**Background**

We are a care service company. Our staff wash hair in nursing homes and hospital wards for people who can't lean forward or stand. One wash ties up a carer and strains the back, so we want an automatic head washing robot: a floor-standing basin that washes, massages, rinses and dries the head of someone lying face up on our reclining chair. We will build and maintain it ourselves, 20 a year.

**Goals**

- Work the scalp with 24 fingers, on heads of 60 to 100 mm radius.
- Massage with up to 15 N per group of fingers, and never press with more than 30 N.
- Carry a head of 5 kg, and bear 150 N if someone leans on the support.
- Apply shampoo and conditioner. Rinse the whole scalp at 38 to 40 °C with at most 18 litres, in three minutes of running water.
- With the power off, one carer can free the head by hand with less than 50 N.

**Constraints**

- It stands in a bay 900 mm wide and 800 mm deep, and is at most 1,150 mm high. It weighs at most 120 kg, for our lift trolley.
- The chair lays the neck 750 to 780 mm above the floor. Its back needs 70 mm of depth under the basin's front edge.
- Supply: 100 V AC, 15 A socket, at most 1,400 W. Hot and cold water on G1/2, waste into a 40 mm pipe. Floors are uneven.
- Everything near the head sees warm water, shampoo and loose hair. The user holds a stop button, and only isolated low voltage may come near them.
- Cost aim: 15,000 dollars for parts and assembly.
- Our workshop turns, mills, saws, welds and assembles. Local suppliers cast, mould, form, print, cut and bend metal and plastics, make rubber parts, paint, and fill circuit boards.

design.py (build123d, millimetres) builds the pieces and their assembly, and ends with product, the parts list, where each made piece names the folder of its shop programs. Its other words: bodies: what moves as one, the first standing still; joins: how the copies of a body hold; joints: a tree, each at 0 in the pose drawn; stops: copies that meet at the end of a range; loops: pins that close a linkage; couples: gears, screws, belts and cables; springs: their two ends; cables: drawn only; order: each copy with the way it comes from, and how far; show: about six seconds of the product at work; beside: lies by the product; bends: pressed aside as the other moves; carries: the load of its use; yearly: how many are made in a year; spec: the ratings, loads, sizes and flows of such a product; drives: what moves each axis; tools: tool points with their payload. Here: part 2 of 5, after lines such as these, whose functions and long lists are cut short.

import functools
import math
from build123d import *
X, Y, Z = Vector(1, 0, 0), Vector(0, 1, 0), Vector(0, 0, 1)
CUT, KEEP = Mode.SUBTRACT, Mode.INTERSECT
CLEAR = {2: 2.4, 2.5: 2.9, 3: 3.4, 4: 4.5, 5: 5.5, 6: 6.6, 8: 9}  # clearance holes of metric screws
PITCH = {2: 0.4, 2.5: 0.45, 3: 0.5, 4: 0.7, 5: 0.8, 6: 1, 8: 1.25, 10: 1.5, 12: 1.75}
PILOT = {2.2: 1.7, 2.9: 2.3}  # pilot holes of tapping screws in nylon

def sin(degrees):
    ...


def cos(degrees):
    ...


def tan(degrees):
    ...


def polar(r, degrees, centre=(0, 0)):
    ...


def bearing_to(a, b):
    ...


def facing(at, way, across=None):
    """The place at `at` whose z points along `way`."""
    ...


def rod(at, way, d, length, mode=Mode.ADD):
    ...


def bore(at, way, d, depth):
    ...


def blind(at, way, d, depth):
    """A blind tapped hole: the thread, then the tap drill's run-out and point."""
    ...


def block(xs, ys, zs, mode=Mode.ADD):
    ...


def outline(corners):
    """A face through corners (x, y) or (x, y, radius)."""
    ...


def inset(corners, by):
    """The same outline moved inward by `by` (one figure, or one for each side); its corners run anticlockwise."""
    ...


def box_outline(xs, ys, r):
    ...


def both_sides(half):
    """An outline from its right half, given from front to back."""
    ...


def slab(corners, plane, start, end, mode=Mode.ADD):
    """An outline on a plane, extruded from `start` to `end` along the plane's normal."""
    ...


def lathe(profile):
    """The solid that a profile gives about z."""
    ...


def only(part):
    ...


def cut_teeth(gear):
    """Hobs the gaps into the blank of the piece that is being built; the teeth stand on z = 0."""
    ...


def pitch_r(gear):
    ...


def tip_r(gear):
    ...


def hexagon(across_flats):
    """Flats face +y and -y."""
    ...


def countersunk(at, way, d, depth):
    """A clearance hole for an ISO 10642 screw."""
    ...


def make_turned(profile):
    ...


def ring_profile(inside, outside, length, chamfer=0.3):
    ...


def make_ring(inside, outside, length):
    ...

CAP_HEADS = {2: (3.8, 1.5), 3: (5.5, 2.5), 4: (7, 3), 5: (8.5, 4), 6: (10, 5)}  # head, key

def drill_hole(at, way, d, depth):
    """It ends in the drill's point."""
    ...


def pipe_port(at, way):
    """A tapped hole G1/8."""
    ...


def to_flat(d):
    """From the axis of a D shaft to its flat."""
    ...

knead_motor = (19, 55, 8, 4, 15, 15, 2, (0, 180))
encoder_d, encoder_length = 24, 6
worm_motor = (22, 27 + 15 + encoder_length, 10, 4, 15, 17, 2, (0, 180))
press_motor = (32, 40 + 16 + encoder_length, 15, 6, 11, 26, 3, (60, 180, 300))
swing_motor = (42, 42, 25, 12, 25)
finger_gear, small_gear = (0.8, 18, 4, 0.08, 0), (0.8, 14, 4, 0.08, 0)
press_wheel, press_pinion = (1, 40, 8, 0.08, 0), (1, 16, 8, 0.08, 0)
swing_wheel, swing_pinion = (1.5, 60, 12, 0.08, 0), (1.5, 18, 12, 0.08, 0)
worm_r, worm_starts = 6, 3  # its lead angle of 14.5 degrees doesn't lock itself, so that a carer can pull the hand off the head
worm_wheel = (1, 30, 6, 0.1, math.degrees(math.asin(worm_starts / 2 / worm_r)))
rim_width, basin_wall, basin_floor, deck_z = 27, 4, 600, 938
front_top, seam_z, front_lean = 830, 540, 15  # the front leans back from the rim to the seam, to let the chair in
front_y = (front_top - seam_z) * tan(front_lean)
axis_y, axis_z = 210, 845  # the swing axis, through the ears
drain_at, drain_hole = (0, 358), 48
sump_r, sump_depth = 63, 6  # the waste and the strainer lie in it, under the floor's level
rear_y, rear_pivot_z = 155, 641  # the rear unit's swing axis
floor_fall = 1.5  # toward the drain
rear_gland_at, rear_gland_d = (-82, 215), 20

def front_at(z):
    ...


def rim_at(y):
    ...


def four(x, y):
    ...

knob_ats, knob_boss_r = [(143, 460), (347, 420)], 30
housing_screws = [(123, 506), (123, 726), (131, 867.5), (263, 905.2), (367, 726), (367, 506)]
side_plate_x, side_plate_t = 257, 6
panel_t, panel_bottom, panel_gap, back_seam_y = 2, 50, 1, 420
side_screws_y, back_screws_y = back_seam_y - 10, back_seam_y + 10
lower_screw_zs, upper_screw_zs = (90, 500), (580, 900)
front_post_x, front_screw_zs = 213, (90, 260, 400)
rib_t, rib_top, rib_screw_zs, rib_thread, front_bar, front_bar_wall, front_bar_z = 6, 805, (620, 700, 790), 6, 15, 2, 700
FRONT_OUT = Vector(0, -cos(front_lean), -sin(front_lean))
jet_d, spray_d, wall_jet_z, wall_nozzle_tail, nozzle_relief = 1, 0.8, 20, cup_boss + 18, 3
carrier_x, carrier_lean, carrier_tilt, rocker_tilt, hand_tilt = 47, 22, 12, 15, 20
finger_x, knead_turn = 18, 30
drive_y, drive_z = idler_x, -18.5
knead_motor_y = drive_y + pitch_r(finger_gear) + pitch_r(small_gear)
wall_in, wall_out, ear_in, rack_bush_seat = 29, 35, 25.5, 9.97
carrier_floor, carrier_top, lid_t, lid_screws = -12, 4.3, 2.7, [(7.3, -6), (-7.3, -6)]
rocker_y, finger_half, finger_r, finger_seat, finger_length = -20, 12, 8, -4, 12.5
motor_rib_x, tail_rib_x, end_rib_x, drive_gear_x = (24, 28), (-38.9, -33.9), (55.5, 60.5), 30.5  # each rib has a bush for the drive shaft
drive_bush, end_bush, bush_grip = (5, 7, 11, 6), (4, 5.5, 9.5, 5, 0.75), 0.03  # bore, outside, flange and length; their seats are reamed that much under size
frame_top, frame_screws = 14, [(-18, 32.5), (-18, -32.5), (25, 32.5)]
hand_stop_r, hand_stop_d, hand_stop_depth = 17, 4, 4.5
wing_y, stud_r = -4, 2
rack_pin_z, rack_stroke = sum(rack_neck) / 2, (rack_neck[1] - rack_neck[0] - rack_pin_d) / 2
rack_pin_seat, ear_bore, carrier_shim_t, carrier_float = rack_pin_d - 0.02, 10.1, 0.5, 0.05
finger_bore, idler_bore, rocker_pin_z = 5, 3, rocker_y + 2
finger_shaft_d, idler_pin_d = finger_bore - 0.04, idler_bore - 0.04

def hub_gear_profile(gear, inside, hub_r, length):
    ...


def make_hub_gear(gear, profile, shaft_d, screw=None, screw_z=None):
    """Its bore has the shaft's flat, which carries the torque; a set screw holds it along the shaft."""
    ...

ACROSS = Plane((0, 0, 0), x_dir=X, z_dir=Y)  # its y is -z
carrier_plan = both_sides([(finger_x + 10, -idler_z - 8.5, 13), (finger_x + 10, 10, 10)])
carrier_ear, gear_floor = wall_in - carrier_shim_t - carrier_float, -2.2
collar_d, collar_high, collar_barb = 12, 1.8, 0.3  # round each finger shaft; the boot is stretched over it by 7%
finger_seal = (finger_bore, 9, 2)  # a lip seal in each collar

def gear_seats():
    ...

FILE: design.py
def make_carrier():
    ear = carrier_ear
    with BuildPart() as carrier:
        slab(carrier_plan, ACROSS, carrier_floor, carrier_top)
        fillet(carrier.faces().sort_by(Axis.Y)[0].edges(), 2)
        for side in (1, -1):
            with Locations(facing((side * finger_x, carrier_floor, 0), -Y)):
                r, neck = collar_d / 2, boot_t + 0.15
                add(lathe([(0, 0), (r, 0), (r, neck), (r + collar_barb, neck), (r - collar_barb, collar_high), (0, collar_high)]))
        block((-6, 6), (-9, -4.4), (-ear, ear))
        for z in (-ear, ear_in):
            rod((0, 0, z), Z, 15, ear - ear_in)
        block((-13, 13), (-9, wing_y), (ear_in, ear))
        bore((0, 0, -ear), Z, ear_bore, 2 * ear)
        bore((0, 0, rack_pin_z), -Y, rack_pin_seat, -carrier_floor)
        block((-4.4, 4.4), (0, carrier_top), (-ear_in, ear_in), CUT)
        for x, z, gear in gear_seats():
            bore((x, gear_floor, z), Y, 2 * tip_r(gear) + 1.2, 10)
            bore((x, 0, z), -Y, finger_bore if gear is finger_gear else idler_bore, collar_high - carrier_floor)
        for side in (1, -1):
            drill_hole((side * finger_x, carrier_floor - collar_high, 0), Y, finger_seal[1] - 0.1, finger_seal[2])
        for x, z in lid_screws:
            bore((x, carrier_top, z), -Y, PILOT[2.2], 9)
    return only(carrier)


def make_carrier_lid():
    with BuildPart() as lid:
        slab(carrier_plan, ACROSS, carrier_top, carrier_top + lid_t)
        chamfer(lid.faces().sort_by(Axis.Y)[-1].edges(), 1)
        for x, z, d in [*((x, z, 3.25) for x, z, _ in gear_seats()), *((x, z, 2.5) for x, z in lid_screws)]:
            bore((x, carrier_top, z), Y, d, lid_t)
    return only(lid)


finger_core, finger_barb = (8, 6), 0.5


def stadium(r):
    return box_outline((-r, r), (-finger_half - r, finger_half + r), r - 0.001)


def make_rocker():
    """It carries two fingers; the origin is on the P3 axis, which is x. The walls of its slot stop it on the gear's shaft."""
    slot, roof = finger_shaft_d / 2, 4
    lean = [((slot + y * sin(rocker_tilt)) / cos(rocker_tilt), y) for y in (roof + 1, 0)]
    with BuildPart() as rocker:
        slab(stadium(finger_r), ACROSS, finger_seat, roof)
        slab([(finger_seat, -30), (-1, -30), (roof, -7), (roof, 7), (-1, 30), (finger_seat, 30)], Plane.YZ, -10, 10, KEEP)
        slab([(y, z) for z, y in both_sides([(4, finger_seat), (lean[1][0] + 0.4, 0), lean[0]])], Plane.YZ, -slot - 0.2, slot + 0.2, CUT)
        bore((-finger_r, 0, 0), X, 2.25, 2 * finger_r)
        for z in (finger_half, -finger_half):
            with Locations(facing((0, finger_seat, z), -Y)):
                core_r, high = finger_core[0] / 2, finger_core[1]
                add(lathe([(0, 0), (core_r, 0), (core_r, high / 2), (core_r + finger_barb, high / 2), (core_r + finger_barb, high / 2 + 0.8), (core_r - 0.6, high), (0, high)]))
    return only(rocker)


def make_finger():
    """Its z points at the scalp."""
    with BuildPart() as finger:
        add(Solid.revolve(Plane.XZ * outline([(0, 0), (finger_r - 0.1, 0), (finger_r - 0.1, finger_length, finger_r - 0.3), (0, finger_length)]), 360, Axis.Z))
        bore((0, 0, 0), Z, finger_core[0] - 0.4, finger_core[1] + 0.2)
    return only(finger)


film_t, film_grip = 0.6, 4


def film_body(out):
    with BuildPart() as body:
        slab(stadium(finger_r + out), Plane.XY, -film_grip, finger_length + out)
        fillet(body.faces().sort_by(Axis.Z)[-1].edges(), finger_r + out - 0.3)
    return only(body)


def make_finger_film():
    with BuildPart() as film:
        add(film_body(film_t))
        add(film_body(-0.2), mode=CUT)
    return only(film)


def hand_stop_slot(play):
    with BuildSketch() as slot:
        SlotArc(Edge.make_three_point_arc(*(polar(hand_stop_r, a * (hand_tilt - math.degrees(0.25 / hand_stop_r))) for a in (-1, 0, 1))), hand_stop_d + play)
    return slot.sketch


def carrier_place(side):
    return Pos(side * carrier_x, 0, 0) * Rot(0, 0, -side * carrier_lean)


sensor_d, pivot_d = 18, 8
frame_bottom, boot_t, boot_screws = -14, 1, four(28, 32)


drive_boss_x, sensor_lead_z = drive_gear_x - 1.1, (wall_in + wall_out) / 2


def drive_seats():
    """Start, way, diameter and depth of the reamed seats that set the meshes: the drive shaft's bushes, the motor's pilot and the racks' bushes."""
    racks = [((side * carrier_x, 0, way * wall_out), -way * Z, rack_bush_seat, wall_out - wall_in) for side in (1, -1) for way in (1, -1)]
    return [((tail_rib_x[0], drive_y, drive_z), X, drive_bush[1] - bush_grip, drive_boss_x - tail_rib_x[0]), ((end_rib_x[1], drive_y, drive_z), -X, end_bush[1] - bush_grip, end_rib_x[1] - end_rib_x[0]),
            ((motor_rib_x[1], knead_motor_y, drive_z), -X, knead_motor[2] + 0.03, motor_rib_x[1] - motor_rib_x[0]), *racks]


def make_hand_frame():
    """Its walls are closed: the stop pins run in blind grooves, and the force sensors' leads are potted in their holes."""
    wall = both_sides([(carrier_x + 17, frame_bottom, 8), (carrier_x + 17, 7, 9), (30, frame_top, 30)])
    rib = [(3, -wall_in), (27.5, -wall_in), (27.5, -8.5), (18, -8.5), (16, -11.5), (3, -11.5)]
    with BuildPart() as frame:
        for z in (-wall_out, wall_in):
            slab(wall, Plane.XY, z, z + wall_out - wall_in)
        rod((0, 0, -wall_in), Z, 15, 2 * wall_in)
        block((-8, 8), (-8, 0), (-ear_in, ear_in), CUT)
        for z in (-wall_in, ear_in):
            rod((0, 0, z), Z, sensor_d + 5, wall_in - ear_in)
        block((-3, 3), (5, frame_top), (-8, wall_in))
        slab(rib, Plane.YZ, *motor_rib_x)
        rod((motor_rib_x[0], drive_y, drive_z), X, drive_bush[2], drive_boss_x - motor_rib_x[0])
        for xs, low, root in ((tail_rib_x, 3, 11.5), (end_rib_x, -2, 7)):
            slab([(low, -wall_in), (root, -wall_in), (14.8, drive_z - 4, 6), (14.8, -12, 5), (3, -12, 4)], Plane.YZ, *xs)
        for seat in drive_seats():
            bore(*seat)
        block(motor_rib_x, (knead_motor_y, 30), (drive_z - knead_motor[3] / 2 - 0.3, drive_z + knead_motor[3] / 2 + 0.3), CUT)  # the motor's shaft goes in here
        for side in (1, -1):
            bore((motor_rib_x[0], knead_motor_y, drive_z + side * knead_motor[5] / 2), X, CLEAR[2], 4)
            bore((0, 0, side * wall_out), -side * Z, sensor_d + 0.2, wall_out - wall_in)
            bore((0, 0, side * sensor_lead_z), Y, 2.6, frame_top)
            for way in (1, -1):
                stud = carrier_place(side) * Rot(0, 0, way * carrier_tilt) * Pos(way * 11, wing_y + stud_r, ear_in)
                rod(stud.position, Z, 2 * stud_r, wall_in - ear_in)
        bore((0, 0, -wall_in), Z, pivot_d + 1.5, 2 * wall_in)
        for z in (-wall_out, wall_out - hand_stop_depth):
            slab(hand_stop_slot(0.5), Plane.XY, z, z + hand_stop_depth, CUT)
        for x, z in frame_screws:
            bore((x, frame_top, z), -Y, PILOT[2.9], 10)
        for x, z in boot_screws:
            bore((x, frame_bottom, z), Y, PILOT[2.9], 9.5)
    return only(frame)


# x, half width, top and corner radius of the room in the hand's cover
hand_cover_rows = [(-77, 21, 3, 12), (-72, 31, 10, 16), (-64, 37, 18, 18), (-49, 37.6, 27, 19), (-27, 37.6, 34, 19), (0, 37.6, 36, 19), (27, 37.6, 35, 19), (49, 37.6, 29, 19), (64, 37, 19, 18), (72, 31, 10, 16), (77, 21, 3, 12)]
hand_cover_wall, hand_cover_end, hand_cover_half = 2, hand_cover_rows[0][0], hand_cover_rows[5][1]
hand_lead_at, hand_lead_hole = (-48, 33.5, -16), 10
hand_leads = {"knead": (-1.8, 0), "force 1": (2, 1.5), "force 2": (2, -1.5)}  # where each lies in the seal, along x and z
hand_window, hand_gasket_wide, hand_gasket_t = ((-7, 20.5), 8.5), 5, 4  # round the cover's two slots


def hand_cover_body(out):
    ends = (hand_cover_rows[0][0], hand_cover_rows[-1][0])
    sections = [Plane.YZ.offset(x * (1 + out / ends[1])) * outline([(-30, -w - out), (top + out, -w - out, r + out), (top + out, w + out, r + out), (-30, w + out)]) for x, w, top, r in hand_cover_rows]
    return Solid.make_loft([s.outer_wire() for s in sections])


def make_hand_cover():
    hem = [(-94, -40), (94, -40), (94, -27), (49, -12, 60), (-49, -12, 60), (-94, -27)]
    with BuildPart() as wells:
        for x, z in frame_screws:
            rod((x, frame_top, z), Y, 8.4, 30)
            block((x - 3.7, x + 3.7), (frame_top, frame_top + 30), (z, math.copysign(38.5, z)))
        add(hand_cover_body(hand_cover_wall / 2), mode=KEEP)
    with BuildPart() as cover:
        add(hand_cover_body(hand_cover_wall))
        slab(box_outline((hand_cover_end - 6, hand_cover_end + 5), (-19, 0), 3), Plane.XY, -14, 14)
        rod(hand_lead_at, -Y, hand_lead_hole + 4, 12)
        add(hand_cover_body(0), mode=CUT)
        slab(hem, Plane.XY, -50, 50, CUT)
        for z in (-8, 8):
            bore((hand_cover_end - 6, -7, z), X, 2.5, 3.5)
        add(wells.part)
        for x, z in frame_screws:
            bore((x, frame_top, z), Y, 3.2, 3)
            bore((x, frame_top + 2.5, z), Y, 6.4, 30)
        slab(box_outline((-7, 7), (-30, 7), 6.9), Plane.XY, -50, 50, CUT)
        slab(hand_stop_slot(2), Plane.XY, -50, 50, CUT)
        block((hand_stop_r - 3.5, hand_stop_r + 2.9), (-30, 0), (-50, 50), CUT)  # open to the hem, so that the cover lifts off past the stop pins
        bore(hand_lead_at, -Y, hand_lead_hole, 15)
    return only(cover)


def make_hand_seal():
    """A slit insert round the hand's three leads; its flange stands on z = 0, and its y is the hand's -z."""
    r = hand_lead_hole / 2 + 0.3
    with BuildPart() as seal:
        add(lathe([(0, -4), (r, -4, 0.8), (r, 0), (r + 1.5, 0), (r + 1.5, 1.5, 0.5), (0, 1.5)]))
        for name, (x, z) in hand_leads.items():
            bore((x, -z, -4), Z, shaft_leads[name][0], 6)
    return only(seal)


def make_hand_gasket():
    """It stands on the boot's rim, squeezed by a third between frame and cover, and shuts the cover's slots off from the gears.."""
    (x0, x1), top = hand_window
    with BuildPart() as gasket:
        slab([(x0 - hand_gasket_wide, boot_rim), (x1 + hand_gasket_wide, boot_rim), *box_outline((x0 - hand_gasket_wide, x1 + hand_gasket_wide), (0, top + hand_gasket_wide), 6)[2:]], Plane.XY, 0, hand_gasket_t)
        slab(box_outline((x0, x1), (boot_rim - 5, top), 3), Plane.XY, 0, hand_gasket_t, CUT)
    return only(gasket)


boot_rim, boot_half, boot_lip = -10, 24.2, 0.6  # the cover presses the rim in by boot_lip
boot_drains, boot_drain_d, boot_drain_end = [(-15, 19.5), (15, 19.5)], (5.5, 8), 37.5


def under_carrier(x, out):
    return tuple((carrier_place(1) * Pos(x, carrier_floor - 0.1 - out)).position)[:2]


def boot_tray(out):
    foot, y = under_carrier(finger_x + 12, out), frame_bottom - out
    return both_sides([(foot[0] - (y - foot[1]) / tan(carrier_lean), y), foot, (90, foot[1]), (90, boot_rim)])


def boot_room():
    with BuildPart() as room:
        slab(boot_tray(0), Plane.XY, -50, 50)
        add(hand_cover_body(-boot_t), mode=KEEP)
    return only(room)


def boot_ridge(out):
    """Between the frame's walls the boot rises with the carriers; this is what lies under that ridge, `out` below its back."""
    half = boot_half + boot_t - out
    with BuildPart() as ridge:
        slab(both_sides([(under_carrier(12, out)[0], -30), under_carrier(12, out), under_carrier(-finger_x - 11, out), (3, -pivot_d / 2 - 0.5 - out)]), Plane.XY, -half, half)
        if not out:
            slab(both_sides([boot_tray(0)[0], (90, 10)]), Plane.XY, -50, 50, KEEP)
    return only(ridge)


@functools.cache
def make_boot():
    """It closes a kneading unit toward the hair and keeps its grease in: it seals on the collars of the four finger shafts, and with its rim in the cover.."""
    with BuildPart() as boot:
        slab(boot_tray(boot_t), Plane.XY, -50, 50)
        add(hand_cover_body(boot_lip), mode=KEEP)
        add(boot_room(), mode=CUT)
        for side in (1, -1):  # under the gaskets the rim fills the gap to the frame
            block((hand_window[0][0] - hand_gasket_wide, hand_window[0][1] + hand_gasket_wide), (frame_bottom, boot_rim), (side * wall_out, side * (hand_cover_half - boot_t / 2)))
        add(boot_ridge(0))
        add(boot_ridge(boot_t), mode=CUT)
        for side in (1, -1):
            for way in (1, -1):
                with Locations(carrier_place(side)):
                    bore((way * finger_x, carrier_floor, 0), -Y, collar_d - 0.8, 3)
        for x, z in boot_screws:
            bore((x, frame_bottom, z), -Y, 2.7, boot_t)
    return only(boot)


def make_rear_boot():
    """It faces up, so a pipe leads from each of its two lowest places down through the cup's floor.."""
    with BuildPart() as boot:
        for x, z in boot_drains:
            rod((x, -5, z), Y, boot_drain_d[1], boot_drain_end + 5)
        add(boot_ridge(boot_t / 2), mode=CUT)
        add(make_boot())
        for x, z in boot_drains:
            bore((x, -5, z), Y, boot_drain_d[0], boot_drain_end + 5)
    return only(boot)


link_in, link_t, link_gap = 42.2, 5, 1.2
link_out = link_in + link_t + link_gap


def make_force_sensor():
    """A ring that measures the radial load on the P1 pin; z = 0 is the frame's outside."""
    return make_turned([(pivot_d / 2, wall_in - wall_out), (sensor_d / 2, wall_in - wall_out, 0.4), (sensor_d / 2, 0), (6, 0), (6, link_in - 0.2 - wall_out), (pivot_d / 2, link_in - 0.2 - wall_out)])


# ---------------------------------------------------------------- arms
# x runs outward along the swing axis, y from that axis toward the hand, z square to the linkage.
joint_a, joint_b = (184, 16), (150, -20)
press_length, elbow_length, crank_length, coupler_length = 150, 75, 42, 145  # AE, ED, BC, CD
press_angle, crank_angle, hand_angle = 95, 185, -59
press_range, crank_range = (-8, 44), (-35, 60)
swing_limits, swing_poses = (-60, 70), {"right": 30, "left": 60}  # degrees below level
joint_e, joint_c = polar(press_length, press_angle, joint_a), polar(crank_length, crank_angle, joint_b)
diagonal = math.dist(joint_c, joint_e)
coupler_angle = bearing_to(joint_c, joint_e) + math.degrees(math.acos((diagonal**2 + coupler_length**2 - elbow_length**2) / (2 * diagonal * coupler_length)))
joint_d = polar(coupler_length, coupler_angle, joint_c)
box_xs, box_ys, box_in, box_t, box_cover_t, box_seam = (130, 222), (-54, 39), 35, 6, 2, 182
box_out = box_in + box_t
box_slant = 23  # the corner that the hand passes
box_plan = [*box_outline(box_xs, box_ys, 4)[:2], (box_xs[1], box_ys[1], 0.5), (box_xs[0] + box_slant, box_ys[1], 8), (box_xs[0], box_ys[1] - box_slant, 8)]
sleeve_t, sleeve_gap = 1.5, 1.2  # the covers squeeze the sleeve onto the edges of the side plates
cover_out, sleeve_grip = sleeve_gap + box_cover_t, (sleeve_t - sleeve_gap) / 2
base_x, base_y, arm_hex = 206, -28, 22
base_mid, base_plan = (base_x + box_xs[1]) / 2, box_outline((base_y, box_ys[1]), (-box_in, box_in), 0)
pipe_at, pipe_d, pipe_wall, pipe_socket, pipe_z = (base_mid, -19), 10, 2, 9, 80
feed_z, gallery_d, pipe_flange_t, pipe_screw_y = -17.5, 6, 2, 17
base_screws = [(base_mid, 0), (base_mid, 22)]
cover_screw_xs = {"inner": ((149, 177), (162, 177)), "outer": ((187,), (187,))}  # on the end away from the hand, and on the other
cover_tab_r, cover_mid_z = 4, 8  # a tab in the seam lines the halves up; beside it a screw goes into the worm motor's plate
socket_z, socket_depth, socket_way = 15.5, 12, (22, 8)  # the hand's socket, and the drilling for its leads
press_motor_at = (joint_a[0] - pitch_r(press_wheel) - pitch_r(press_pinion), joint_a[1])
press_plate_z, press_plate_t, press_spacers = 23, 3, [(135.5, 4), (170, -7)]
encoder_pocket = (encoder_d + 2, press_motor[1] - press_plate_z - box_in + 0.5)  # in the plain side plate, for the press motor's end
worm_y, worm_z = joint_b[1] - pitch_r(worm_wheel) - worm_r - 0.02, -8
worm_plate_x, bush_plate_x = 167, 132.5
worm_plate_screws, bush_plate_screws = (-46, -35), (-48, -38)
worm_face_x = worm_plate_x + box_t
# The press links open against a pin, and the cranks swing between two. Both drives find their zero in the pose that is fully open, at the low end of their ranges
beside_link = lambda joint, angle, at: tuple((Pos(*joint) * Rot(0, 0, angle) * Pos(*at)).position)[:2]
press_stop_at = beside_link(joint_a, press_angle + press_range[0], (17, -14.95))
crank_stop_ats = [beside_link(joint_b, crank_angle + end, (16, side * 11.3)) for end, side in zip(crank_range, (-1, 1))]
crank_stop_d, cover_thread = 5, 6
cross_pin_z, crank_hex, crank_shaft_d = 18, 8, 10


def make_arm_base():
    """It takes the swing shaft's hexagon, and its drillings carry the water to both pipes."""
    with BuildPart() as base:
        slab(base_plan, Plane.YZ, base_x, box_xs[1])
        slab([(y, z) for z, y in hexagon(arm_hex)], Plane.YZ, base_x, box_xs[1], CUT)
        bore((*pipe_at, -box_in), Z, gallery_d, 2 * box_in)
        for side in (1, -1):
            bore((*pipe_at, side * box_in), -side * Z, pipe_d + 0.1, pipe_socket)
            bore((*pipe_at, side * box_in), -side * Z, 12.5, 2)  # O-ring 10 x 1.5
            for at in base_screws:
                blind((*at, side * box_in), -side * Z, 4, 8)
        drill_hole((base_mid, box_ys[1], feed_z), -Y, gallery_d, box_ys[1] - pipe_at[1] - 1)
        pipe_port((base_mid, box_ys[1], feed_z), -Y)
        bore((base_mid, 0, 0), Y, 6, box_ys[1])
        bore((base_mid, box_ys[1], 0), -Y, 6.6, 16)
        bore((base_mid, box_ys[1], socket_z), -Y, 12, socket_depth)
        drill_hole((base_mid, box_ys[1], socket_z), -Y, 11, box_ys[1] - socket_way[0] + 1)
        bore((base_x, socket_way[0], socket_z), X, socket_way[1], base_mid - base_x)
    return only(base)


def arm_plate_screws(gears):
    """x, y and size of the countersunk screws through a side plate."""
    spots = [*((*at, 4) for at in base_screws), *((worm_plate_x + box_t / 2, y, 3) for y in worm_plate_screws), *((bush_plate_x + box_t / 2, y, 3) for y in bush_plate_screws)]
    return spots + [(*at, 3) for at in press_spacers if gears]


def cover_screws(*halves):
    """x and y on the plates' edges, and the way out."""
    return [(x, y, way) for half in halves for xs, y, way in zip(cover_screw_xs[half], box_ys, (-Y, Y)) for x in xs]


def make_arm_plate(gears):
    """From z = 0 up; the plate on the gears' side is countersunk on top, the other below."""
    with BuildPart() as plate:
        slab(box_plan, Plane.XY, 0, box_t)
        for at, d in ((joint_a, 12), (joint_b, 12), (pipe_at, pipe_d + 0.1), (press_stop_at, hand_stop_d - 0.02), *((at, crank_stop_d - 0.02) for at in crank_stop_ats)):
            bore((*at, 0), Z, d, box_t)
        if not gears:
            bore((*press_motor_at, box_t), -Z, *encoder_pocket)
        for x, y, d in arm_plate_screws(gears):
            countersunk((x, y, box_t * gears), -Z if gears else Z, d, box_t)
        for x, y, way in cover_screws(*cover_screw_xs):
            blind((x, y, box_t / 2), -way, 3, cover_thread)
        bore((pipe_at[0], pipe_at[1] - pipe_screw_y, 0), Z, 4, box_t)
    return only(plate)


def make_gear_side_plate():
    return make_arm_plate(True)


def make_plain_side_plate():
    return make_arm_plate(False)


def box_band(inside, outside, half_high):
    """A band round the side plates' edges."""
    slab(inset(box_plan, -outside), Plane.XY, -half_high, half_high)
    slab(inset(box_plan, -inside), Plane.XY, -half_high, half_high, CUT)


def band_holes(halves, screw, shaft, tail, key, socket):
    """Place on the plates' edges, way out and diameter of each hole."""
    holes = [(Vector(x, y, side * (box_in + box_t / 2)), way, screw) for x, y, way in cover_screws(*halves) for side in (1, -1)]
    if "inner" in halves:
        holes.append((Vector(worm_plate_x + box_t / 2, box_ys[0], cover_mid_z), -Y, screw))
    if "outer" in halves:
        holes += [(X * box_xs[1], X, shaft), *((Vector(base_mid, box_ys[1], z), Y, d) for z, d in ((feed_z, tail), (0, key), (socket_z, socket)))]
    return holes


def sleeve_holes():
    return band_holes(cover_screw_xs, 3.2, 29.6, 14, 6.6, 15)


def make_box_sleeve():
    """It is stretched round the arm's box, under the covers, and keeps water out and grease in.."""
    with BuildPart() as sleeve:
        box_band(-sleeve_grip, sleeve_gap + sleeve_grip, box_out)
        for at, way, d in sleeve_holes():
            bore(at - way, way, d, cover_out + 2)
    return only(sleeve)


def make_box_cover(half):
    with BuildPart() as cover:
        box_band(sleeve_gap, cover_out, box_out)
        chamfer([e for face in cover.faces().filter_by(Plane.XY) for e in face.outer_wire().edges()], 0.6)
        block((100, box_seam - 0.4) if half == "inner" else (box_seam + 0.4, 240), (-70, 60), (-50, 50), KEEP)
        rod((box_seam - 0.4, box_ys[0] - sleeve_gap, 0), -Y, 2 * cover_tab_r + 1.2 * (half == "outer"), box_cover_t, Mode.ADD if half == "inner" else CUT)
        for at, way, d in band_holes([half], CLEAR[3], 32, 15, 7, 16):
            bore(at - way, way, d, cover_out + 2)
    return only(cover)


def make_inner_box_cover():
    return make_box_cover("inner")


def make_outer_box_cover():
    return make_box_cover("outer")


def make_hand_socket():
    """M12, 17 poles, A-coded (IEC 61076-2-101); its shoulder is z = 0."""
    return make_turned([(0, -9), (6, -9), (6, 0), (7.5, 0), (7.5, 5, 0.5), (6, 5), (6, 14), (0, 14)])


def make_hand_plug():
    return make_turned([(6, 6), (7.3, 6, 0.5), (7.3, 19), (6.5, 19), (6.5, 32), (4.5, 40), (0, 40), (0, 14), (6, 14)])


thrust_bearing, thrust_seat, pilot_depth = (4, 10, 4), 3, 1.5  # F4-10M


def motor_holes(sizes, at, depth):
    """A worm motor's plate also takes the bearing that keeps the worm's thrust off the motor."""
    if sizes is worm_motor:
        bore((*at, 0), Z, sizes[2] + 0.1, pilot_depth)
        bore((*at, depth), -Z, thrust_bearing[1] + 0.1, thrust_seat)
    bore((*at, 0), Z, 5 if sizes is worm_motor else sizes[2] + 0.1, depth)
    for angle in sizes[7]:
        bore((*polar(sizes[5] / 2, angle, at), 0), Z, CLEAR[sizes[6]], depth)


def make_press_motor_plate():
    with BuildPart() as plate:
        slab([(131, 14, 4), (131, -1, 3), (152, -3, 10), (166, -12.5, 4), (178, -12.5, 4), (173, 16, 10), (170, 35, 8), (152, 35, 8)], Plane.XY, 0, press_plate_t)
        motor_holes(press_motor, press_motor_at, press_plate_t)
        for at in press_spacers:
            bore((*at, 0), Z, 3, press_plate_t)
    return only(plate)


press_spacer_profile = ring_profile(3.4, 7, box_in - press_plate_z - press_plate_t)
worm_hole = (worm_z, 0)


def cross_plate(top, screws):
    """A plate between the side plates; its x is the arm's z, and its y the arm's y from the worm's axis."""
    block((-box_in, box_in), (box_ys[0] - worm_y, top), (0, box_t))
    for y in screws:
        for side in (1, -1):
            blind((side * box_in, y - worm_y, box_t / 2), -side * X, 3, 7)


def make_worm_motor_plate():
    with BuildPart() as plate:
        cross_plate(12, worm_plate_screws)
        motor_holes(worm_motor, worm_hole, box_t)
        blind((cover_mid_z, box_ys[0] - worm_y, box_t / 2), Y, 3, cover_thread)
    return only(plate)


def make_worm_bush_plate():
    with BuildPart() as plate:
        cross_plate(7.5, bush_plate_screws)
        bore((*worm_hole, 0), Z, 5.5, box_t)
    return only(plate)


worm_pitch = math.pi * worm_wheel[0] / cos(worm_wheel[4])
worm_lead = worm_starts * worm_pitch
worm_start, worm_span, worm_screw_z, worm_hub_r = box_t - thrust_seat + thrust_bearing[2], (7, 23), 3.2, 4.6  # the hub's end lies worm_start from the motor's face
worm_root_r, worm_tip_r, worm_journal = worm_r - 1.25, worm_r + 1, 11
worm_shim_t = worm_face_x - worm_start - worm_span[1] - thrust_bearing[2] - bush_plate_x - box_t
worm_profile = [(0, 11.2), (2, 10), (2, 0, 0.3), (worm_hub_r, 0, 0.3), (worm_hub_r, worm_span[0]), (worm_tip_r, worm_span[0]), (worm_tip_r, worm_span[1]), (1.98, worm_span[1]), (1.98, worm_span[1] + worm_journal, 0.3), (0, worm_span[1] + worm_journal)]


def worm_gap(r):
    return worm_pitch / 4 + 0.02 + (r - worm_r) * tan(20)


def make_worm():
    """Three right-hand starts."""
    section = Plane.XZ * outline([(r, side * worm_gap(r)) for r, side in ((worm_root_r, -1), (worm_tip_r + 0.3, -1), (worm_tip_r + 0.3, 1), (worm_root_r, 1))])
    turn = Solid.sweep(section, Wire([Edge.make_helix(worm_lead, worm_lead, worm_r)]), is_frenet=True)
    with BuildPart() as worm:
        add(lathe(worm_profile))
        for k in range(-1, math.ceil(worm_span[1] / worm_pitch) + 1):
            add(Pos(0, 0, k * worm_pitch) * turn, mode=CUT)
        bore((0, 0, worm_screw_z), X, 3, 10)
    return only(worm)


def make_pinned_wheel(gear, profile, pin_z):
    with BuildPart() as wheel:
        add(lathe(profile))
        cut_teeth(gear)
        bore((-10, 0, pin_z), X, 2.98, 20)
    return only(wheel)


press_wheel_top = box_in - 0.5
press_wheel_pin_z, worm_wheel_pin_z = press_wheel_top - cross_pin_z, cross_pin_z + worm_z + worm_wheel[2] / 2
press_wheel_profile, worm_wheel_profile = hub_gear_profile(press_wheel, crank_shaft_d, 8.5, 20), hub_gear_profile(worm_wheel, crank_shaft_d, 8.5, 17)
press_pinion_profile = [(to_flat(press_motor[3]), 0, 0.3), (tip_r(press_pinion), 0), (tip_r(press_pinion), press_pinion[2]), (to_flat(press_motor[3]), press_pinion[2], 0.3)]


def make_press_wheel():
    return make_pinned_wheel(press_wheel, press_wheel_profile, press_wheel_pin_z)


def make_worm_wheel():
    """A stock wheel, bored and cross reamed by its maker. The throat that wraps the worm is left undrawn"""
    return make_pinned_wheel(worm_wheel, worm_wheel_profile, worm_wheel_pin_z)


def make_press_pinion():
    """It has no hub: it is bonded on the motor's D shaft, and shut in between the motor's plate and the side plate."""
    return make_hub_gear(press_pinion, press_pinion_profile, press_motor[3])


def tapped_end(d, end, depth):
    """The points of a lathe profile from the axis out to the mouth of a tapped hole in the upper end."""
    core = (d - PITCH[d]) / 2
    floor = end - depth - 3 * PITCH[d]
    return [(0, floor - 0.6 * core), (core, floor), (core, end - depth), (d / 2, end - depth), (d / 2, end)]


def both_ends(upper):
    """The profile of a shaft that is alike at both ends, from the points of its upper half, which run from the axis outward and down."""
    return [*((c[0], -c[1], *c[2:]) for c in upper), *reversed(upper)]


crank_shaft_end = link_in + link_t - 0.2
crank_shaft_profile = both_ends([*tapped_end(4, crank_shaft_end, 10.5), (4.98, crank_shaft_end, 0.5)])


def mill_hexagon(across_flats, z0, z1):
    with BuildSketch() as waste:
        Circle(across_flats)
        add(outline(hexagon(across_flats)), mode=CUT)
    slab(waste.sketch, Plane.XY, z0, z1, CUT)


def make_crank_shaft():
    """The shaft of joint A and of joint B.."""
    with BuildPart() as shaft:
        add(lathe(crank_shaft_profile))
        mill_hexagon(crank_hex - 0.04, link_in, crank_shaft_end)
        mill_hexagon(crank_hex - 0.04, -crank_shaft_end, -link_in)
        bore((-6, 0, cross_pin_z), X, 2.98, 12)
    return only(shaft)


def link_outline(length, r0, r1, bow=0, waist=None):
    """A link along x between two round ends, bowed toward -y."""
    waist = waist or (r0 + r1) / 2
    lean = math.degrees(math.atan(4 * bow / length))
    a, b = ([polar(r, way * lean + turn, (x, 0)) for turn in turns] for r, x, way, turns in ((r0, 0, -1, (90, 180, 270)), (r1, length, 1, (-90, 0, 90))))
    arcs = [a, (a[2], (length / 2, -bow - waist), b[0]), b, (b[2], (length / 2, waist - bow), a[0])]
    return Face(Wire([Edge.make_three_point_arc(*arc) for arc in arcs]))


def make_press_link():
    with BuildPart() as link:
        slab(link_outline(press_length, 11, 9, 6), Plane.XY, 0, link_t)
        slab(hexagon(crank_hex), Plane.XY, 0, link_t, CUT)
        bore((press_length, 0, 0), Z, 10, link_t)
    return only(link)


def make_elbow_link():
    """From E to D."""
    with BuildPart() as link:
        slab(link_outline(elbow_length, 8, 8, 0, 7), Plane.XY, 0, link_t)
        bore((0, 0, 0), Z, 6, link_t)
        bore((elbow_length, 0, 0), Z, 8, link_t)
    return only(link)


coupler_bow = 17  # it curves round the temple
hand_stop_at = polar(hand_stop_r, hand_angle - coupler_angle, (coupler_length, 0))
guard_screws = [(48, -16), (97, -16)]

def make_coupler():
    """From C to D."""
    with BuildPart() as link:
        slab(link_outline(coupler_length, 8, 10, coupler_bow, 8), Plane.XY, 0, link_t)
        rod((*hand_stop_at, 0), Z, 13, link_t)
        for at, d in (((0, 0), 6), ((coupler_length, 0), 6), (hand_stop_at, hand_stop_d - 0.02), *((at, 3) for at in guard_screws)):
            bore((*at, 0), Z, d, link_t)
    return only(link)


crank_high, crank_hub_r, crank_recess = 2 * link_t + link_gap, 10, 13


def crank_outline():
    return link_outline(crank_length, crank_hub_r, 8, 0, 8.5)


def make_crank():
    """From B to C; z = 0 is its outer face, and the hub stands up from it."""
    with BuildPart() as crank:
        slab(crank_outline(), Plane.XY, 0, link_t)
        rod((0, 0, 0), Z, 2 * crank_hub_r, crank_high)
        slab(hexagon(crank_hex), Plane.XY, 0, crank_high, CUT)
        bore((0, 0, 0), Z, crank_recess, crank_high - link_t)
        bore((crank_length, 0, 0), Z, 8, link_t)
    return only(crank)


clip_z = link_out + link_t + 0.1
pin_end = [(0, clip_z + 2.2), (2.98, clip_z + 2.2, 0.4), (2.98, clip_z + 0.8), (2.5, clip_z + 0.8), (2.5, clip_z), (2.98, clip_z), (2.98, link_in + link_t), (3.01, link_in + link_t - 0.6), (3.01, link_in)]
hand_pin_profile = both_ends([*pin_end, (3.98, link_in, 0.3)])
crank_pin_profile = [(0, link_in - 0.6), (4.5, link_in - 0.6, 0.2), (4.5, link_in), *reversed(pin_end)]
tie_end = link_out + link_t - 0.2
tie_rod_profile = both_ends([*tapped_end(3, tie_end, 8), (2.99, tie_end, 0.3), (2.99, link_out), (3.98, link_out, 0.3)])


def make_hand_pin():
    return make_turned(hand_pin_profile)


def make_crank_pin():
    return make_turned(crank_pin_profile)


def make_tie_rod():
    return make_turned(tie_rod_profile)


def make_press_spacer():
    return make_turned(press_spacer_profile)


guard_in, guard_t, guard_lip_xs = 57, 3.5, (32, 118)
guard_plan = (12, 15, 23, 18)  # radii at C and D, bow and half width


@functools.cache
def make_upper_guard():
    """It rides on the coupler and keeps hair and ears out of the linkage. Its lip lies behind the line from C to D, so that only the fingers reach the head."""
    plan = link_outline(coupler_length, *guard_plan)
    with BuildPart() as guard:
        slab(plan, Plane.XY, guard_in, guard_in + guard_t)
        fillet(guard.faces().sort_by(Axis.Z)[-1].edges(), 2.5)
        with BuildSketch() as lip:
            add(plan)
            add(Pos(0, -2) * plan, mode=CUT)
            add(outline(box_outline(guard_lip_xs, (-coupler_bow, 40), 0)), mode=KEEP)
        slab(lip.sketch, Plane.XY, link_in + 1, guard_in, Mode.ADD)
        for at in guard_screws:
            rod((*at, link_in + link_t), Z, 10, guard_in - link_in - link_t)
            bore((*at, link_in), Z, CLEAR[3], 30)
            bore((*at, guard_in + 1), Z, 6.4, 5)
    return only(guard)


def make_lower_guard():
    with BuildPart() as guard:
        add(make_upper_guard())
        mirror(about=Plane.XY, mode=Mode.REPLACE)
    return only(guard)


# ---------------------------------------------------------------- shower pipes
pipe_start = box_in - pipe_socket + 0.5
pipe_bend_r = 20
stub_hole, stub_collar, stub_relief, stub_length = 4.5, 1, 1.5, 11
# the first heading in the linkage's plane; then lengths, and bends as angle and radius
pipe_runs = {"brow": (180, [37, (-90, pipe_bend_r), 43, (75, 125), 24]), "nape": (135, [124])}
# Each nozzle's distance along the pipe from the end of its first bend, and its roll about the pipe toward the linkage's plane. With the hands open the jets pass the guards,
# and as the arm swings each draws a track of its own on the scalp, from the parting down to 35 from the ear.
pipe_nozzles = {"brow": ((80, 30), (130, 15), (182, 35), (234, 10), (285, 35)), "nape": ((88, 25), (110, 40))}


def pipe_edges(kind, side):
    """The centre line of a pipe that leaves the arm base toward side * z."""
    heading, run = pipe_runs[kind]
    way, up = Vector(cos(heading), sin(heading)), side * Z
    root = Vector(*pipe_at, side * pipe_start)
    knee = Vector(*pipe_at, side * (pipe_z - pipe_bend_r))
    at = knee + (up + way) * pipe_bend_r
    edges = [Edge.make_line(root, knee), Edge.make_tangent_arc(knee, up, at)]
    for step in run:
        if isinstance(step, tuple):
            angle, r = step
            edges.append(Edge.make_tangent_arc(at, way, at + way.rotate(Axis.Z, angle / 2) * 2 * r * abs(sin(angle / 2))))
            way = way.rotate(Axis.Z, angle)
        else:
            edges.append(Edge.make_line(at, at + way * step))
        at = edges[-1] @ 1
    return edges


def along_pipe(kind, side, distance=None):
    """A point of the centre line and its heading; without a distance, the pipe's end."""
    line = Wire(pipe_edges(kind, side)[2:])
    share = distance / line.length if distance else 1
    return line @ share, line % share


def nozzle_places(kind, side):
    spots = []
    for distance, roll in pipe_nozzles[kind]:
        at, way = along_pipe(kind, side, distance)
        aim = Z.cross(way) * cos(roll) - Z * side * sin(roll)
        spots.append(facing(at + aim * (pipe_d / 2 + 0.1), aim))
    return spots


def make_pipe(kind, side):
    edges = pipe_edges(kind, side)
    with BuildPart() as pipe:
        with BuildSketch(Plane(edges[0] @ 0, z_dir=edges[0] % 0)) as section:
            Circle(pipe_d / 2)
            Circle(pipe_d / 2 - pipe_wall, mode=CUT)
        sweep(path=Wire(edges))
        for place in nozzle_places(kind, side):
            bore(place.position, -Plane(place).z_dir, stub_hole, pipe_d / 2)
    return only(pipe)


def make_right_brow_pipe():
    return make_pipe("brow", 1)


def make_left_brow_pipe():
    return make_pipe("brow", -1)


def make_right_nape_pipe():
    return make_pipe("nape", -1)


def make_left_nape_pipe():
    return make_pipe("nape", 1)


pipe_plug_profile = [(0, -4), (2.95, -4, 0.4), (2.95, 0), (pipe_d / 2, 0), (pipe_d / 2, 2, 0.8), (0, 2)]


def make_pipe_flange():
    with BuildPart() as flange:
        slab(box_outline((-7.5, pipe_screw_y + 7), (-7.5, 7.5), 6), Plane.XY, 0, pipe_flange_t)
        bore((0, 0, 0), Z, pipe_d + 0.2, pipe_flange_t)
        bore((pipe_screw_y, 0, 0), Z, CLEAR[4], pipe_flange_t)
    return only(flange)


def make_pipe_plug():
    return make_turned(pipe_plug_profile)


stub_profile = [(1, -stub_collar - 2), (stub_hole / 2 - 0.05, -stub_collar - 2, 0.3), (stub_hole / 2 - 0.05, -stub_collar), (3.5, -stub_collar), (3.5, 0), (2, 0), (2, stub_relief), (2.5, stub_relief), (2.5, stub_length, 0.5), (1, stub_length)]


def make_nozzle_stub():
    """It is welded into a pipe."""
    return make_turned(stub_profile)


def make_spray_nozzle():
    with BuildPart() as nozzle:
        add(lathe([(0, 0), (4.3, 0), (4.3, 9), (5.5, 9), (5.5, 13, 1.2), (0, 13)]))
        slab(hexagon(11), Plane.XY, 0, 4)
        bore((0, 0, 0), Z, 5, stub_length + 0.8)
        bore((0, 0, 0), Z, spray_d, 13)
    return only(nozzle)


# ---------------------------------------------------------------- rear unit; its y is the cabinet's y from rear_y
rear_swing, rear_travel = 20, 15
rear_gasket_t, rear_gasket_gap, foot_sleeve_hole = 3, 2, 8.5  # four sleeves keep the gasket at two thirds of its thickness
foot_sleeve_profile = ring_profile(5.5, 8, basin_wall + rear_gasket_gap)
rear_foot_z = basin_floor + rear_gasket_gap
rear_foot_plan = box_outline((-64, 64), (-36, 36), 8)
rear_foot_screws = [(x, rear_y + y) for x in (-55, 55) for y in (-10, 26)]
# The rear gearmotor, about its shaft: half width, half length, bottom and top of its case; diameter, length and height of its motor
rear_case, rear_motor, rear_motor_screws = (28, 30, rear_foot_z + box_t - rear_pivot_z, 26), (32, 70, -14), four(20, 22)
rear_shaft_d, rear_hex = 12, 10
rear_row_z, rear_cup_zs, rear_base_zs = 738, (700, 752), (678, 716)
rear_cup_plan, rear_deck_t = box_outline((-92, 92), (-43, 43), 36), 3
# Two hardened rods, fast in the cup, each run in two ball bushings. The finger tips lie 1.6 guide lengths from the guide's middle, and it takes under 1 N from what the load cells read
guide_x, guide_d, guide_length, guide_zs, guide_leg_d = 72, 8, 100, (628, 695), 20
guide_top, guide_socket, ball_bushing, guide_washer = guide_zs[0] + guide_length, 7.93, (8, 15, 17), (4.3, 20, 1.25)
guide_socket_z = guide_zs[1] + rear_travel + 1
# Nylon swells when warm and wet, so each bushing's seat is reamed tight and ends on a shoulder: reamer, drill, the drill's depth, and the bore between the seats
bushing_seat, bushing_drill, bushing_drill_depth, guide_leg_bore = ball_bushing[1] - 0.1, 14.5, ball_bushing[2] + 0.5, 10
spring_top, load_cell_z, load_cell = 716, 676, (20.6, 30, 6)
ear_screws, horn_y, horn_r, rear_lead_at = [(-15.5, 27), (15.5, 27)], 24, 5, (-62, -22)
# The two springs of 3.3 N/mm hold the cup up with 23 N. A head of 5 kg sinks it 5 mm; it meets its stops at 122 N, and up to there the load cells feel all.
spring_foot = load_cell_z + load_cell[2]
rear_spring = {"wire": 2, "outer": 25, "active_coils": 3.5, "free_length": 37.5, "fitted_length": spring_top - spring_foot}


def rear_foot_outline(thickness, hole):
    slab(rear_foot_plan, Plane.XY, 0, thickness)
    for x, y in rear_foot_screws:
        bore((x, y - rear_y, 0), Z, hole, thickness)


def make_rear_foot():
    with BuildPart() as foot:
        rear_foot_outline(box_t, CLEAR[5])
        for at in rear_motor_screws:
            countersunk((*at, 0), Z, 4, box_t)
    return only(foot)


def make_rear_gasket():
    with BuildPart() as gasket:
        rear_foot_outline(rear_gasket_t, foot_sleeve_hole)
    return only(gasket)


def make_rear_motor():
    """A worm gearmotor in a closed, greased case, with a lip seal at each end of its shaft.."""
    wide, long, bottom, top = rear_case
    with BuildPart() as case:
        slab([(-long, bottom), (long, bottom), (long, top, 16), (-long, top, 16)], Plane.YZ, -wide, wide)
        rod((-wide - 6, 0, 0), X, 28, 2 * wide + 12)
        rod((0, long, rear_motor[2]), Y, *rear_motor[:2])
        bore((-wide - 6, 0, 0), X, rear_shaft_d + 0.06, 2 * wide + 12)
        for at in rear_motor_screws:
            bore((*at, bottom), Z, 4, 10)
    return only(case)


def make_rear_motor_shaft():
    """Along z, with a tapped hexagon at each end."""
    with BuildPart() as shaft:
        add(lathe(both_ends([*tapped_end(4, crank_shaft_end, 10.5), (rear_shaft_d / 2, crank_shaft_end, 0.5)])))
        mill_hexagon(rear_hex - 0.04, link_in, crank_shaft_end)
        mill_hexagon(rear_hex - 0.04, -crank_shaft_end, -link_in)
    return only(shaft)


def make_rear_ear():
    """Its horns stop the swing on the foot, where the drive finds its zero.."""
    lean = rear_swing + floor_fall
    horn_z = (rear_case[2] + horn_r + horn_y * sin(lean)) / cos(lean)
    with BuildPart() as ear:
        slab(both_sides([(horn_y + horn_r, horn_z - horn_r, horn_r), (horn_y + horn_r, -5, 10), (23, 34, 6)]), Plane.XY, 0, link_t)
        slab(hexagon(rear_hex), Plane.XY, 0, link_t, CUT)
        for at in ear_screws:
            bore((*at, 0), Z, 4, link_t)
    return only(ear)


def make_rear_base():
    """The lower, wider oval; it swings, and the cup floats in it. Each of its two legs holds a ball bushing at either end, and has a load cell and a spring round it."""
    low, high = rear_base_zs
    lug = link_in + link_t
    with BuildPart() as base:
        slab(inset(rear_cup_plan, -6), Plane.XY, low, high)
        fillet(base.faces().sort_by(Axis.Z)[0].edges(), 5)
        fillet(base.faces().sort_by(Axis.Z)[-1].edges(), 2)
        slab(inset(rear_cup_plan, -2.5), Plane.XY, low + 6, high, CUT)
        for side in (1, -1):
            slab(box_outline((-22, 22), (rear_pivot_z + 20, low + 5), 4), Plane.YZ, *sorted((side * lug, side * (lug + 8))))
            rod((side * guide_x, 0, load_cell_z - 3), Z, load_cell[1] + 6, low + 9 - load_cell_z)
            bore((side * guide_x, 0, load_cell_z), Z, load_cell[1] + 0.4, low + 6 - load_cell_z)
            block((side * guide_x - 2, side * guide_x + 2), (0, 33), (load_cell_z, low + 6), CUT)  # for the load cell's lead; it drains the well too
            rod((side * guide_x, 0, guide_zs[0]), Z, guide_leg_d, guide_zs[1] - guide_zs[0])
            bore((side * guide_x, 0, guide_zs[0]), Z, guide_leg_bore, guide_zs[1] - guide_zs[0])
            for z, way in zip(guide_zs, (Z, -Z)):
                drill_hole((side * guide_x, 0, z), way, bushing_drill, bushing_drill_depth)
                bore((side * guide_x, 0, z), way, bushing_seat, ball_bushing[2])
            for y, z in ear_screws:
                bore((side * lug, y, rear_pivot_z + z), side * X, CLEAR[4], 8)
                bore((side * (lug + 8), y, rear_pivot_z + z), side * X, 9.6, 40)
        for at in four(28, 24):  # the overload stops
            rod((*at, low + 6), Z, 10, rear_cup_zs[0] - rear_travel - low - 6)
        for at in ((0, 34), (0, -34), rear_lead_at):
            bore((*at, low), Z, 8, 6)
    return only(base)


REAR_ROW = Pos(0, 0, rear_row_z) * Rot(-90, 0, 0)


def make_rear_cup():
    """Its deck closes round the boot of the kneading unit."""
    low, high = rear_cup_zs
    with BuildPart() as cup:
        slab(rear_cup_plan, Plane.XY, low, high)
        fillet(cup.faces().sort_by(Axis.Z)[-1].edges(), 2)
        slab(inset(rear_cup_plan, 3.5), Plane.XY, low + 3, high - rear_deck_t, CUT)
        add(REAR_ROW * (hand_cover_body(0) & Solid.make_box(200, 20, 100, Plane((-100, boot_rim - 19, -50)))), mode=CUT)
        for x, y in frame_screws:
            rod((x, y, low), Z, 9.4 if y > 0 else 7.6, rear_row_z - frame_top - low)
            block((x - 3.5, x + 3.5), (y, math.copysign(41, y)), (low, rear_row_z - frame_top))
            bore((x, y, low), Z, 3.2, 30)
            bore((x, y, low), Z, 6, rear_row_z - frame_top - low - 2.5)
        for side in (1, -1):
            rod((side * guide_x, 0, low), Z, rear_spring["outer"] + 9, spring_top + 4 - low)
            bore((side * guide_x, 0, low), Z, rear_spring["outer"] + 2, spring_top - low)
            rod((side * guide_x, 0, guide_socket_z), Z, guide_leg_d, guide_top - guide_socket_z)
            bore((side * guide_x, 0, guide_socket_z), Z, guide_socket, guide_top - guide_socket_z)
            for way in (1, -1):  # these ribs keep the racks' bushes in
                block((side * (carrier_x + 4.6), side * (carrier_x + 7.6)), (way * (wall_out + 1.4), way * 41), (low, rear_row_z + 4))
        for at, d in (((0, 20), 8), (rear_lead_at, 8), *((at, boot_drain_d[1] + 0.6) for at in boot_drains)):
            bore((*at, low), Z, d, 3)
    return only(cup)


def make_guide_rod():
    """About its middle, with a tapped hole in each end."""
    return make_turned(both_ends([*tapped_end(4, guide_length / 2, 10), (guide_d / 2 - 0.01, guide_length / 2, 0.5)]))


def make_rear_spring():
    return make_ring(rear_spring["outer"] - 2 * rear_spring["wire"], rear_spring["outer"], rear_spring["fitted_length"])


# ---------------------------------------------------------------- welded frame
tube, tube_wall = 30, 3
rail_z, floor_t = 35, 6
floor_z = rail_z + 2 * tube + floor_t
tube_front = front_y + panel_t + tube
cross_ys = (tube_front + tube / 2, 425)
rail_length, rail_x, foot_ys = 430, front_post_x, (25, 405)
basin_plate_t = 6
bearer_z = basin_floor - basin_wall - basin_plate_t - tube
bearer_ys = (cross_ys[0] + (rear_pivot_z - bearer_z - tube_wall - 1) * tan(floor_fall), 430)  # tilted, the front one touches the posts
post_length = seam_z + tube - rail_z
side_plate_ys = (113, 445)
# A buffer in the swing's wheel ends the range on the heads of two flange screws, which stand on spacers. The other two mirror them, so that the housing fits either side
swing_flange_r, swing_wheel_turn, buffer_r, buffer_angle = 35, -120, 36, 180
swing_buffer, buffer_pin, stop_spacer = (12, 8), (6, 10), (5.3, 8, 8)
buffer_reach = (swing_buffer[0] + CAP_HEADS[5][0]) / 2
buffer_lead = math.degrees(math.acos((buffer_r**2 + swing_flange_r**2 - buffer_reach**2) / (2 * buffer_r * swing_flange_r)))
swing_stop_angles = [90 - limit + swing_wheel_turn + buffer_angle + way * buffer_lead for limit, way in zip(swing_limits, (1, -1))]
swing_flange_screws = [polar(swing_flange_r, side * a, (axis_y, axis_z)) for side in (1, -1) for a in swing_stop_angles]
swing_dowels, swing_dowel_d, post_spigot = [polar(swing_flange_r, a, (axis_y, axis_z)) for a in (0, 180)], 5, 8  # the dowels and the posts' spigots set the gears' centres
# The side plate takes the front dowel in a slot that points at the other: its length takes up the scatter of their distance, and its flanks hold the gears' centres.
dowel_slot_at, dowel_slot = swing_dowels[1], (swing_dowel_d + 1, swing_dowel_d + 0.03, 2)  # length, width, corner radius
swing_motor_at = (axis_y, axis_z - pitch_r(swing_wheel) - pitch_r(swing_pinion))
swing_posts = [(axis_y + y, axis_z + z) for y in (-36, 36) for z in (-52, -92)]
board_size, board_t, board_lift = (130, 90), 1.6, 8
board_holes = [(x * (board_size[0] / 2 - 5), y * (board_size[1] / 2 - 5)) for x in (-1, 0, 1) for y in (-1, 1)]
socket_y, socket_high = 37, 7
servo_sockets = {**{name: (x, socket_y) for name, x in (("swing", -45), ("press", -19), ("extension", 19), ("knead", 45))},
                 **{name: (x, -socket_y) for name, x in (("power", -47), ("bus", -31), ("brake", -15), ("home", 13), ("force 1", 29), ("force 2", 46))}}
outputs = ("Shampoo pump", "Conditioner pump", "Air pump", "Inlet valves", "Rinse valve", "Foam valve", "Jet valve", "Mist valve")
main_sockets = {**{name: (x, socket_y) for name, x in zip(outputs, (-48, -36, -24, -12, 12, 24, 36, 48))},
                **{name: (x, -socket_y) for name, x in (("power", -51), ("bus 1", -39), ("bus 2", -25), ("bus 3", -11), ("stop", 13), ("coil", 25.5), ("temperature", 35.5), ("monitor", 48))},
                "level": (48, 2), "leak": (48, -9), "Heater relay": (28, 12)}
side_board_at, side_cable_at = (262, 640), (160, 582)
swing_nose_d = 58


def tube_along_z(length):
    slab(box_outline((-tube / 2, tube / 2), (-tube / 2, tube / 2), tube_wall + 1), Plane.XY, 0, length)
    slab(box_outline(*[(tube_wall - tube / 2, tube / 2 - tube_wall)] * 2, 1), Plane.XY, 0, length, CUT)


def tube_holes(kind):
    """Where along the tube, and how large."""
    return {"rail": [(z, 14) for z in foot_ys], "cross": [], "post": [(z - rail_z, 3) for z in front_screw_zs]}[kind]


tube_lengths = {"rail": rail_length, "cross": 2 * side_plate_x, "post": post_length}


def make_tube(kind):
    with BuildPart() as piece:
        tube_along_z(tube_lengths[kind])
        for z, d in tube_holes(kind):
            bore((0, 0, z), Y, d, tube)
    return only(piece)


def behind_front(z, by=0):
    """The y that lies `by` behind the front panel's inside."""
    return front_at(z) + (panel_t + by) / cos(front_lean)


def rib_taps():
    return [(Vector(front_at(z), z, rib_t / 2) + way * panel_t, way) for z in rib_screw_zs for way in [Vector(-FRONT_OUT.Y, -FRONT_OUT.Z)]]


def make_front_rib():
    """Its x and y are the cabinet's y and z. Its tongue stands in the top of a post, and it rises between the front panel and the basin."""
    seat, front, back = rail_z + post_length, tube_front - tube + tube_wall + 0.1, tube_front - tube_wall - 0.1
    with BuildPart() as rib:
        slab([(behind_front(seat), seat), (front, seat), (front, seat - 25, 2), (back, seat - 25, 2), (back, seat), (tube_front - 1, seat), (tube_front - 1, seat + 6, 2),
              (behind_front(seat + 35, 18), seat + 35, 20), (behind_front(rib_top, 12), rib_top, 4), (behind_front(rib_top), rib_top, 2)], Plane.XY, 0, rib_t)
        for at, way in rib_taps():
            blind(at, way, 3, rib_thread)
    return only(rib)


front_bar_length = 2 * front_post_x - rib_t


def make_front_bar():
    with BuildPart() as bar:
        slab(box_outline(*[(-front_bar / 2, front_bar / 2)] * 2, front_bar_wall + 1), Plane.XY, 0, front_bar_length)
        slab(box_outline(*[(front_bar_wall - front_bar / 2, front_bar / 2 - front_bar_wall)] * 2, 1), Plane.XY, 0, front_bar_length, CUT)
    return only(bar)


def make_tube_plug():
    with BuildPart() as plug:
        slab(box_outline(*[(-tube / 2, tube / 2)] * 2, tube_wall + 1), Plane.XY, 0, 3)
        slab(box_outline(*[(tube_wall - tube / 2 - 0.03, tube / 2 - tube_wall + 0.03)] * 2, 1.5), Plane.XY, -10, 0)
    return only(plug)


def make_foot_pad():
    with BuildPart() as pad:
        slab(box_outline((-11, 11), (-18, 18), 3), Plane.XY, 0, 12)
        bore((0, 0, 0), Z, 12, 12)
    return only(pad)


def make_levelling_foot():
    with BuildPart() as foot:
        add(lathe([(0, 0), (25, 0), (25, 5), (11, 12), (6, 12), (6, 50, 1), (0, 50)]))
        slab(hexagon(17), Plane.XY, 12, 18)
    return only(foot)


def side_plate_taps():
    small = [*housing_screws, *((y, z) for y in (side_screws_y, back_screws_y) for z in lower_screw_zs + upper_screw_zs), (side_plate_ys[0] + 12, lower_screw_zs[0])]
    return [*((*at, 4) for at in small), *((*at, 5) for at in swing_flange_screws), *((side_board_at[0] + y, side_board_at[1] + z, 3) for y, z in board_holes)]


def side_plate_seats():
    """Its reamed holes."""
    return [*((*at, swing_dowel_d) for at in swing_dowels), *((*at, post_spigot) for at in swing_posts)]


def make_side_plate():
    """Its x and y are the cabinet's y and z."""
    y0, y1 = side_plate_ys
    under_rim = basin_wall + 2
    with BuildPart() as plate:
        slab([(y0, panel_bottom + 5, 5), (y1, panel_bottom + 5, 5), (y1, rim_at(y1) - under_rim, 10), (y0, rim_at(y0) - under_rim, 10)], Plane.XY, 0, side_plate_t)
        for ys, zs in (((160, 385), (125, 395)), ((175, 315), (465, 545)), ((275, 345), (715, 870))):
            slab(box_outline(ys, zs, 20), Plane.XY, 0, side_plate_t, CUT)
        for y, z, d in [(axis_y, axis_z, swing_nose_d + 0.3), (*side_cable_at, 22), *((*at, CLEAR[6]) for at in knob_ats), *side_plate_taps(), *side_plate_seats()]:
            bore((y, z, 0), Z, d, side_plate_t)
        with BuildSketch():
            with Locations(dowel_slot_at):
                RectangleRounded(*dowel_slot)
        extrude(amount=side_plate_t, mode=CUT)
    return only(plate)


def make_basin_plate():
    with BuildPart() as plate:
        slab(box_outline((-110, 110), (bearer_ys[0] - tube / 2, bearer_ys[1] + tube / 2), 8), Plane.XY, 0, basin_plate_t)
        for at, d in [(drain_at, 2 * (sump_r + sump_depth + 3)), (rear_gland_at, 36), *((at, 5) for at in rear_foot_screws)]:
            bore((*at, 0), Z, d, basin_plate_t)
    return only(plate)


# ---------------------------------------------------------------- swing drive
plate_out = side_plate_x + side_plate_t
swing_nose, swing_bearings, swing_gear_z, swing_plate_z, swing_plate_t = 230, (251, 271), 285, 306, 5
swing_bearing = (25, 47, 12)  # 6005-2RS
swing_hex, swing_thread, swing_bore = 21, (20, 297, 306), 13
swing_flange_t, shaft_seal = 7, (30, 50, 7)
# The five leads in the hollow shaft: diameter, and angle on a circle of lead_circle.
lead_circle, shaft_leads = 4, {"knead": (3.5, 0), "force 1": (2, 72), "extension": (3.5, 144), "press": (3.5, 216), "force 2": (2, 288)}
swing_web = (swing_bearings[0] + swing_bearing[2], swing_bearings[1])
swing_back = swing_bearings[1] + swing_bearing[2]
outer_seat, inner_seat = 46.98 / 2, 25.01 / 2  # M7 and k5
seal_seat, seal_back = shaft_seal[1] / 2, swing_nose + shaft_seal[2]
bearing_housing_profile = [(outer_seat, swing_bearings[0]), (outer_seat + 0.3, swing_bearings[0] - 1), (outer_seat + 0.3, seal_back), (seal_seat, seal_back), (seal_seat, swing_nose, 0.8), (swing_nose_d / 2, swing_nose, 1.5), (swing_nose_d / 2, plate_out), (42, plate_out, 0.5), (42, plate_out + swing_flange_t, 0.5), (swing_nose_d / 2, plate_out + swing_flange_t),
                           (swing_nose_d / 2, swing_back, 0.8), (outer_seat, swing_back, 0.5), (outer_seat, swing_web[1]), (21, swing_web[1]), (21, swing_web[0]), (outer_seat, swing_web[0])]
swing_shaft_profile = [(swing_bore / 2, base_x, 0.8), (12.9, base_x, 0.8), (12.9, box_xs[1]), (15, box_xs[1], 1), (15, swing_bearings[0], 0.8), (inner_seat, swing_bearings[0]), (inner_seat, swing_back - 1.5), (12.2, swing_back - 0.5),
                       (12.2, swing_thread[1] - 2.5, 0.8), (9.2, swing_thread[1] - 2.5), (9.2, swing_thread[1] - 0.5), (10, swing_thread[1] - 0.5), (10, swing_thread[2], 0.7), (swing_bore / 2, swing_thread[2], 0.8)]
swing_wheel_profile = [(10.2, -2), (16, -2, 0.5), (16, 0), (tip_r(swing_wheel), 0), (tip_r(swing_wheel), 12), (10.2, 12)]
swing_pinion_profile, swing_pinion_screw_z = hub_gear_profile(swing_pinion, 2 * to_flat(swing_motor[3]), 11, 20), 16
bearing_spacer_profile = ring_profile(25.2, 31, swing_web[1] - swing_web[0])
post_half, post_end = (swing_plate_z - plate_out) / 2, (swing_plate_z - plate_out) / 2 + swing_plate_t - 0.5
swing_post_profile = both_ends([*tapped_end(5, post_end, 12), (post_spigot / 2 - 0.015, post_end, 0.4), (post_spigot / 2 - 0.015, post_half), (7, post_half, 0.5)])
post_washer = (5.3, 15, 2)  # it bridges the spigot
swing_motor_screws, home_sensor_at = four(16, 16), (25, 36.5)
home_groove_r, home_groove_angles, home_groove_wide, home_groove_depth = 33, (10, 90), 12, 4
buffer_at, buffer_seat = polar(buffer_r, buffer_angle), buffer_pin[0] - 0.02


def make_bearing_housing():
    with BuildPart() as housing:
        add(lathe(bearing_housing_profile))
        for y, z in swing_flange_screws:
            bore((y - axis_y, z - axis_z, plate_out), Z, CLEAR[5], swing_flange_t)
        for y, z in swing_dowels:
            bore((y - axis_y, z - axis_z, plate_out), Z, swing_dowel_d - 0.02, swing_flange_t)
    return only(housing)
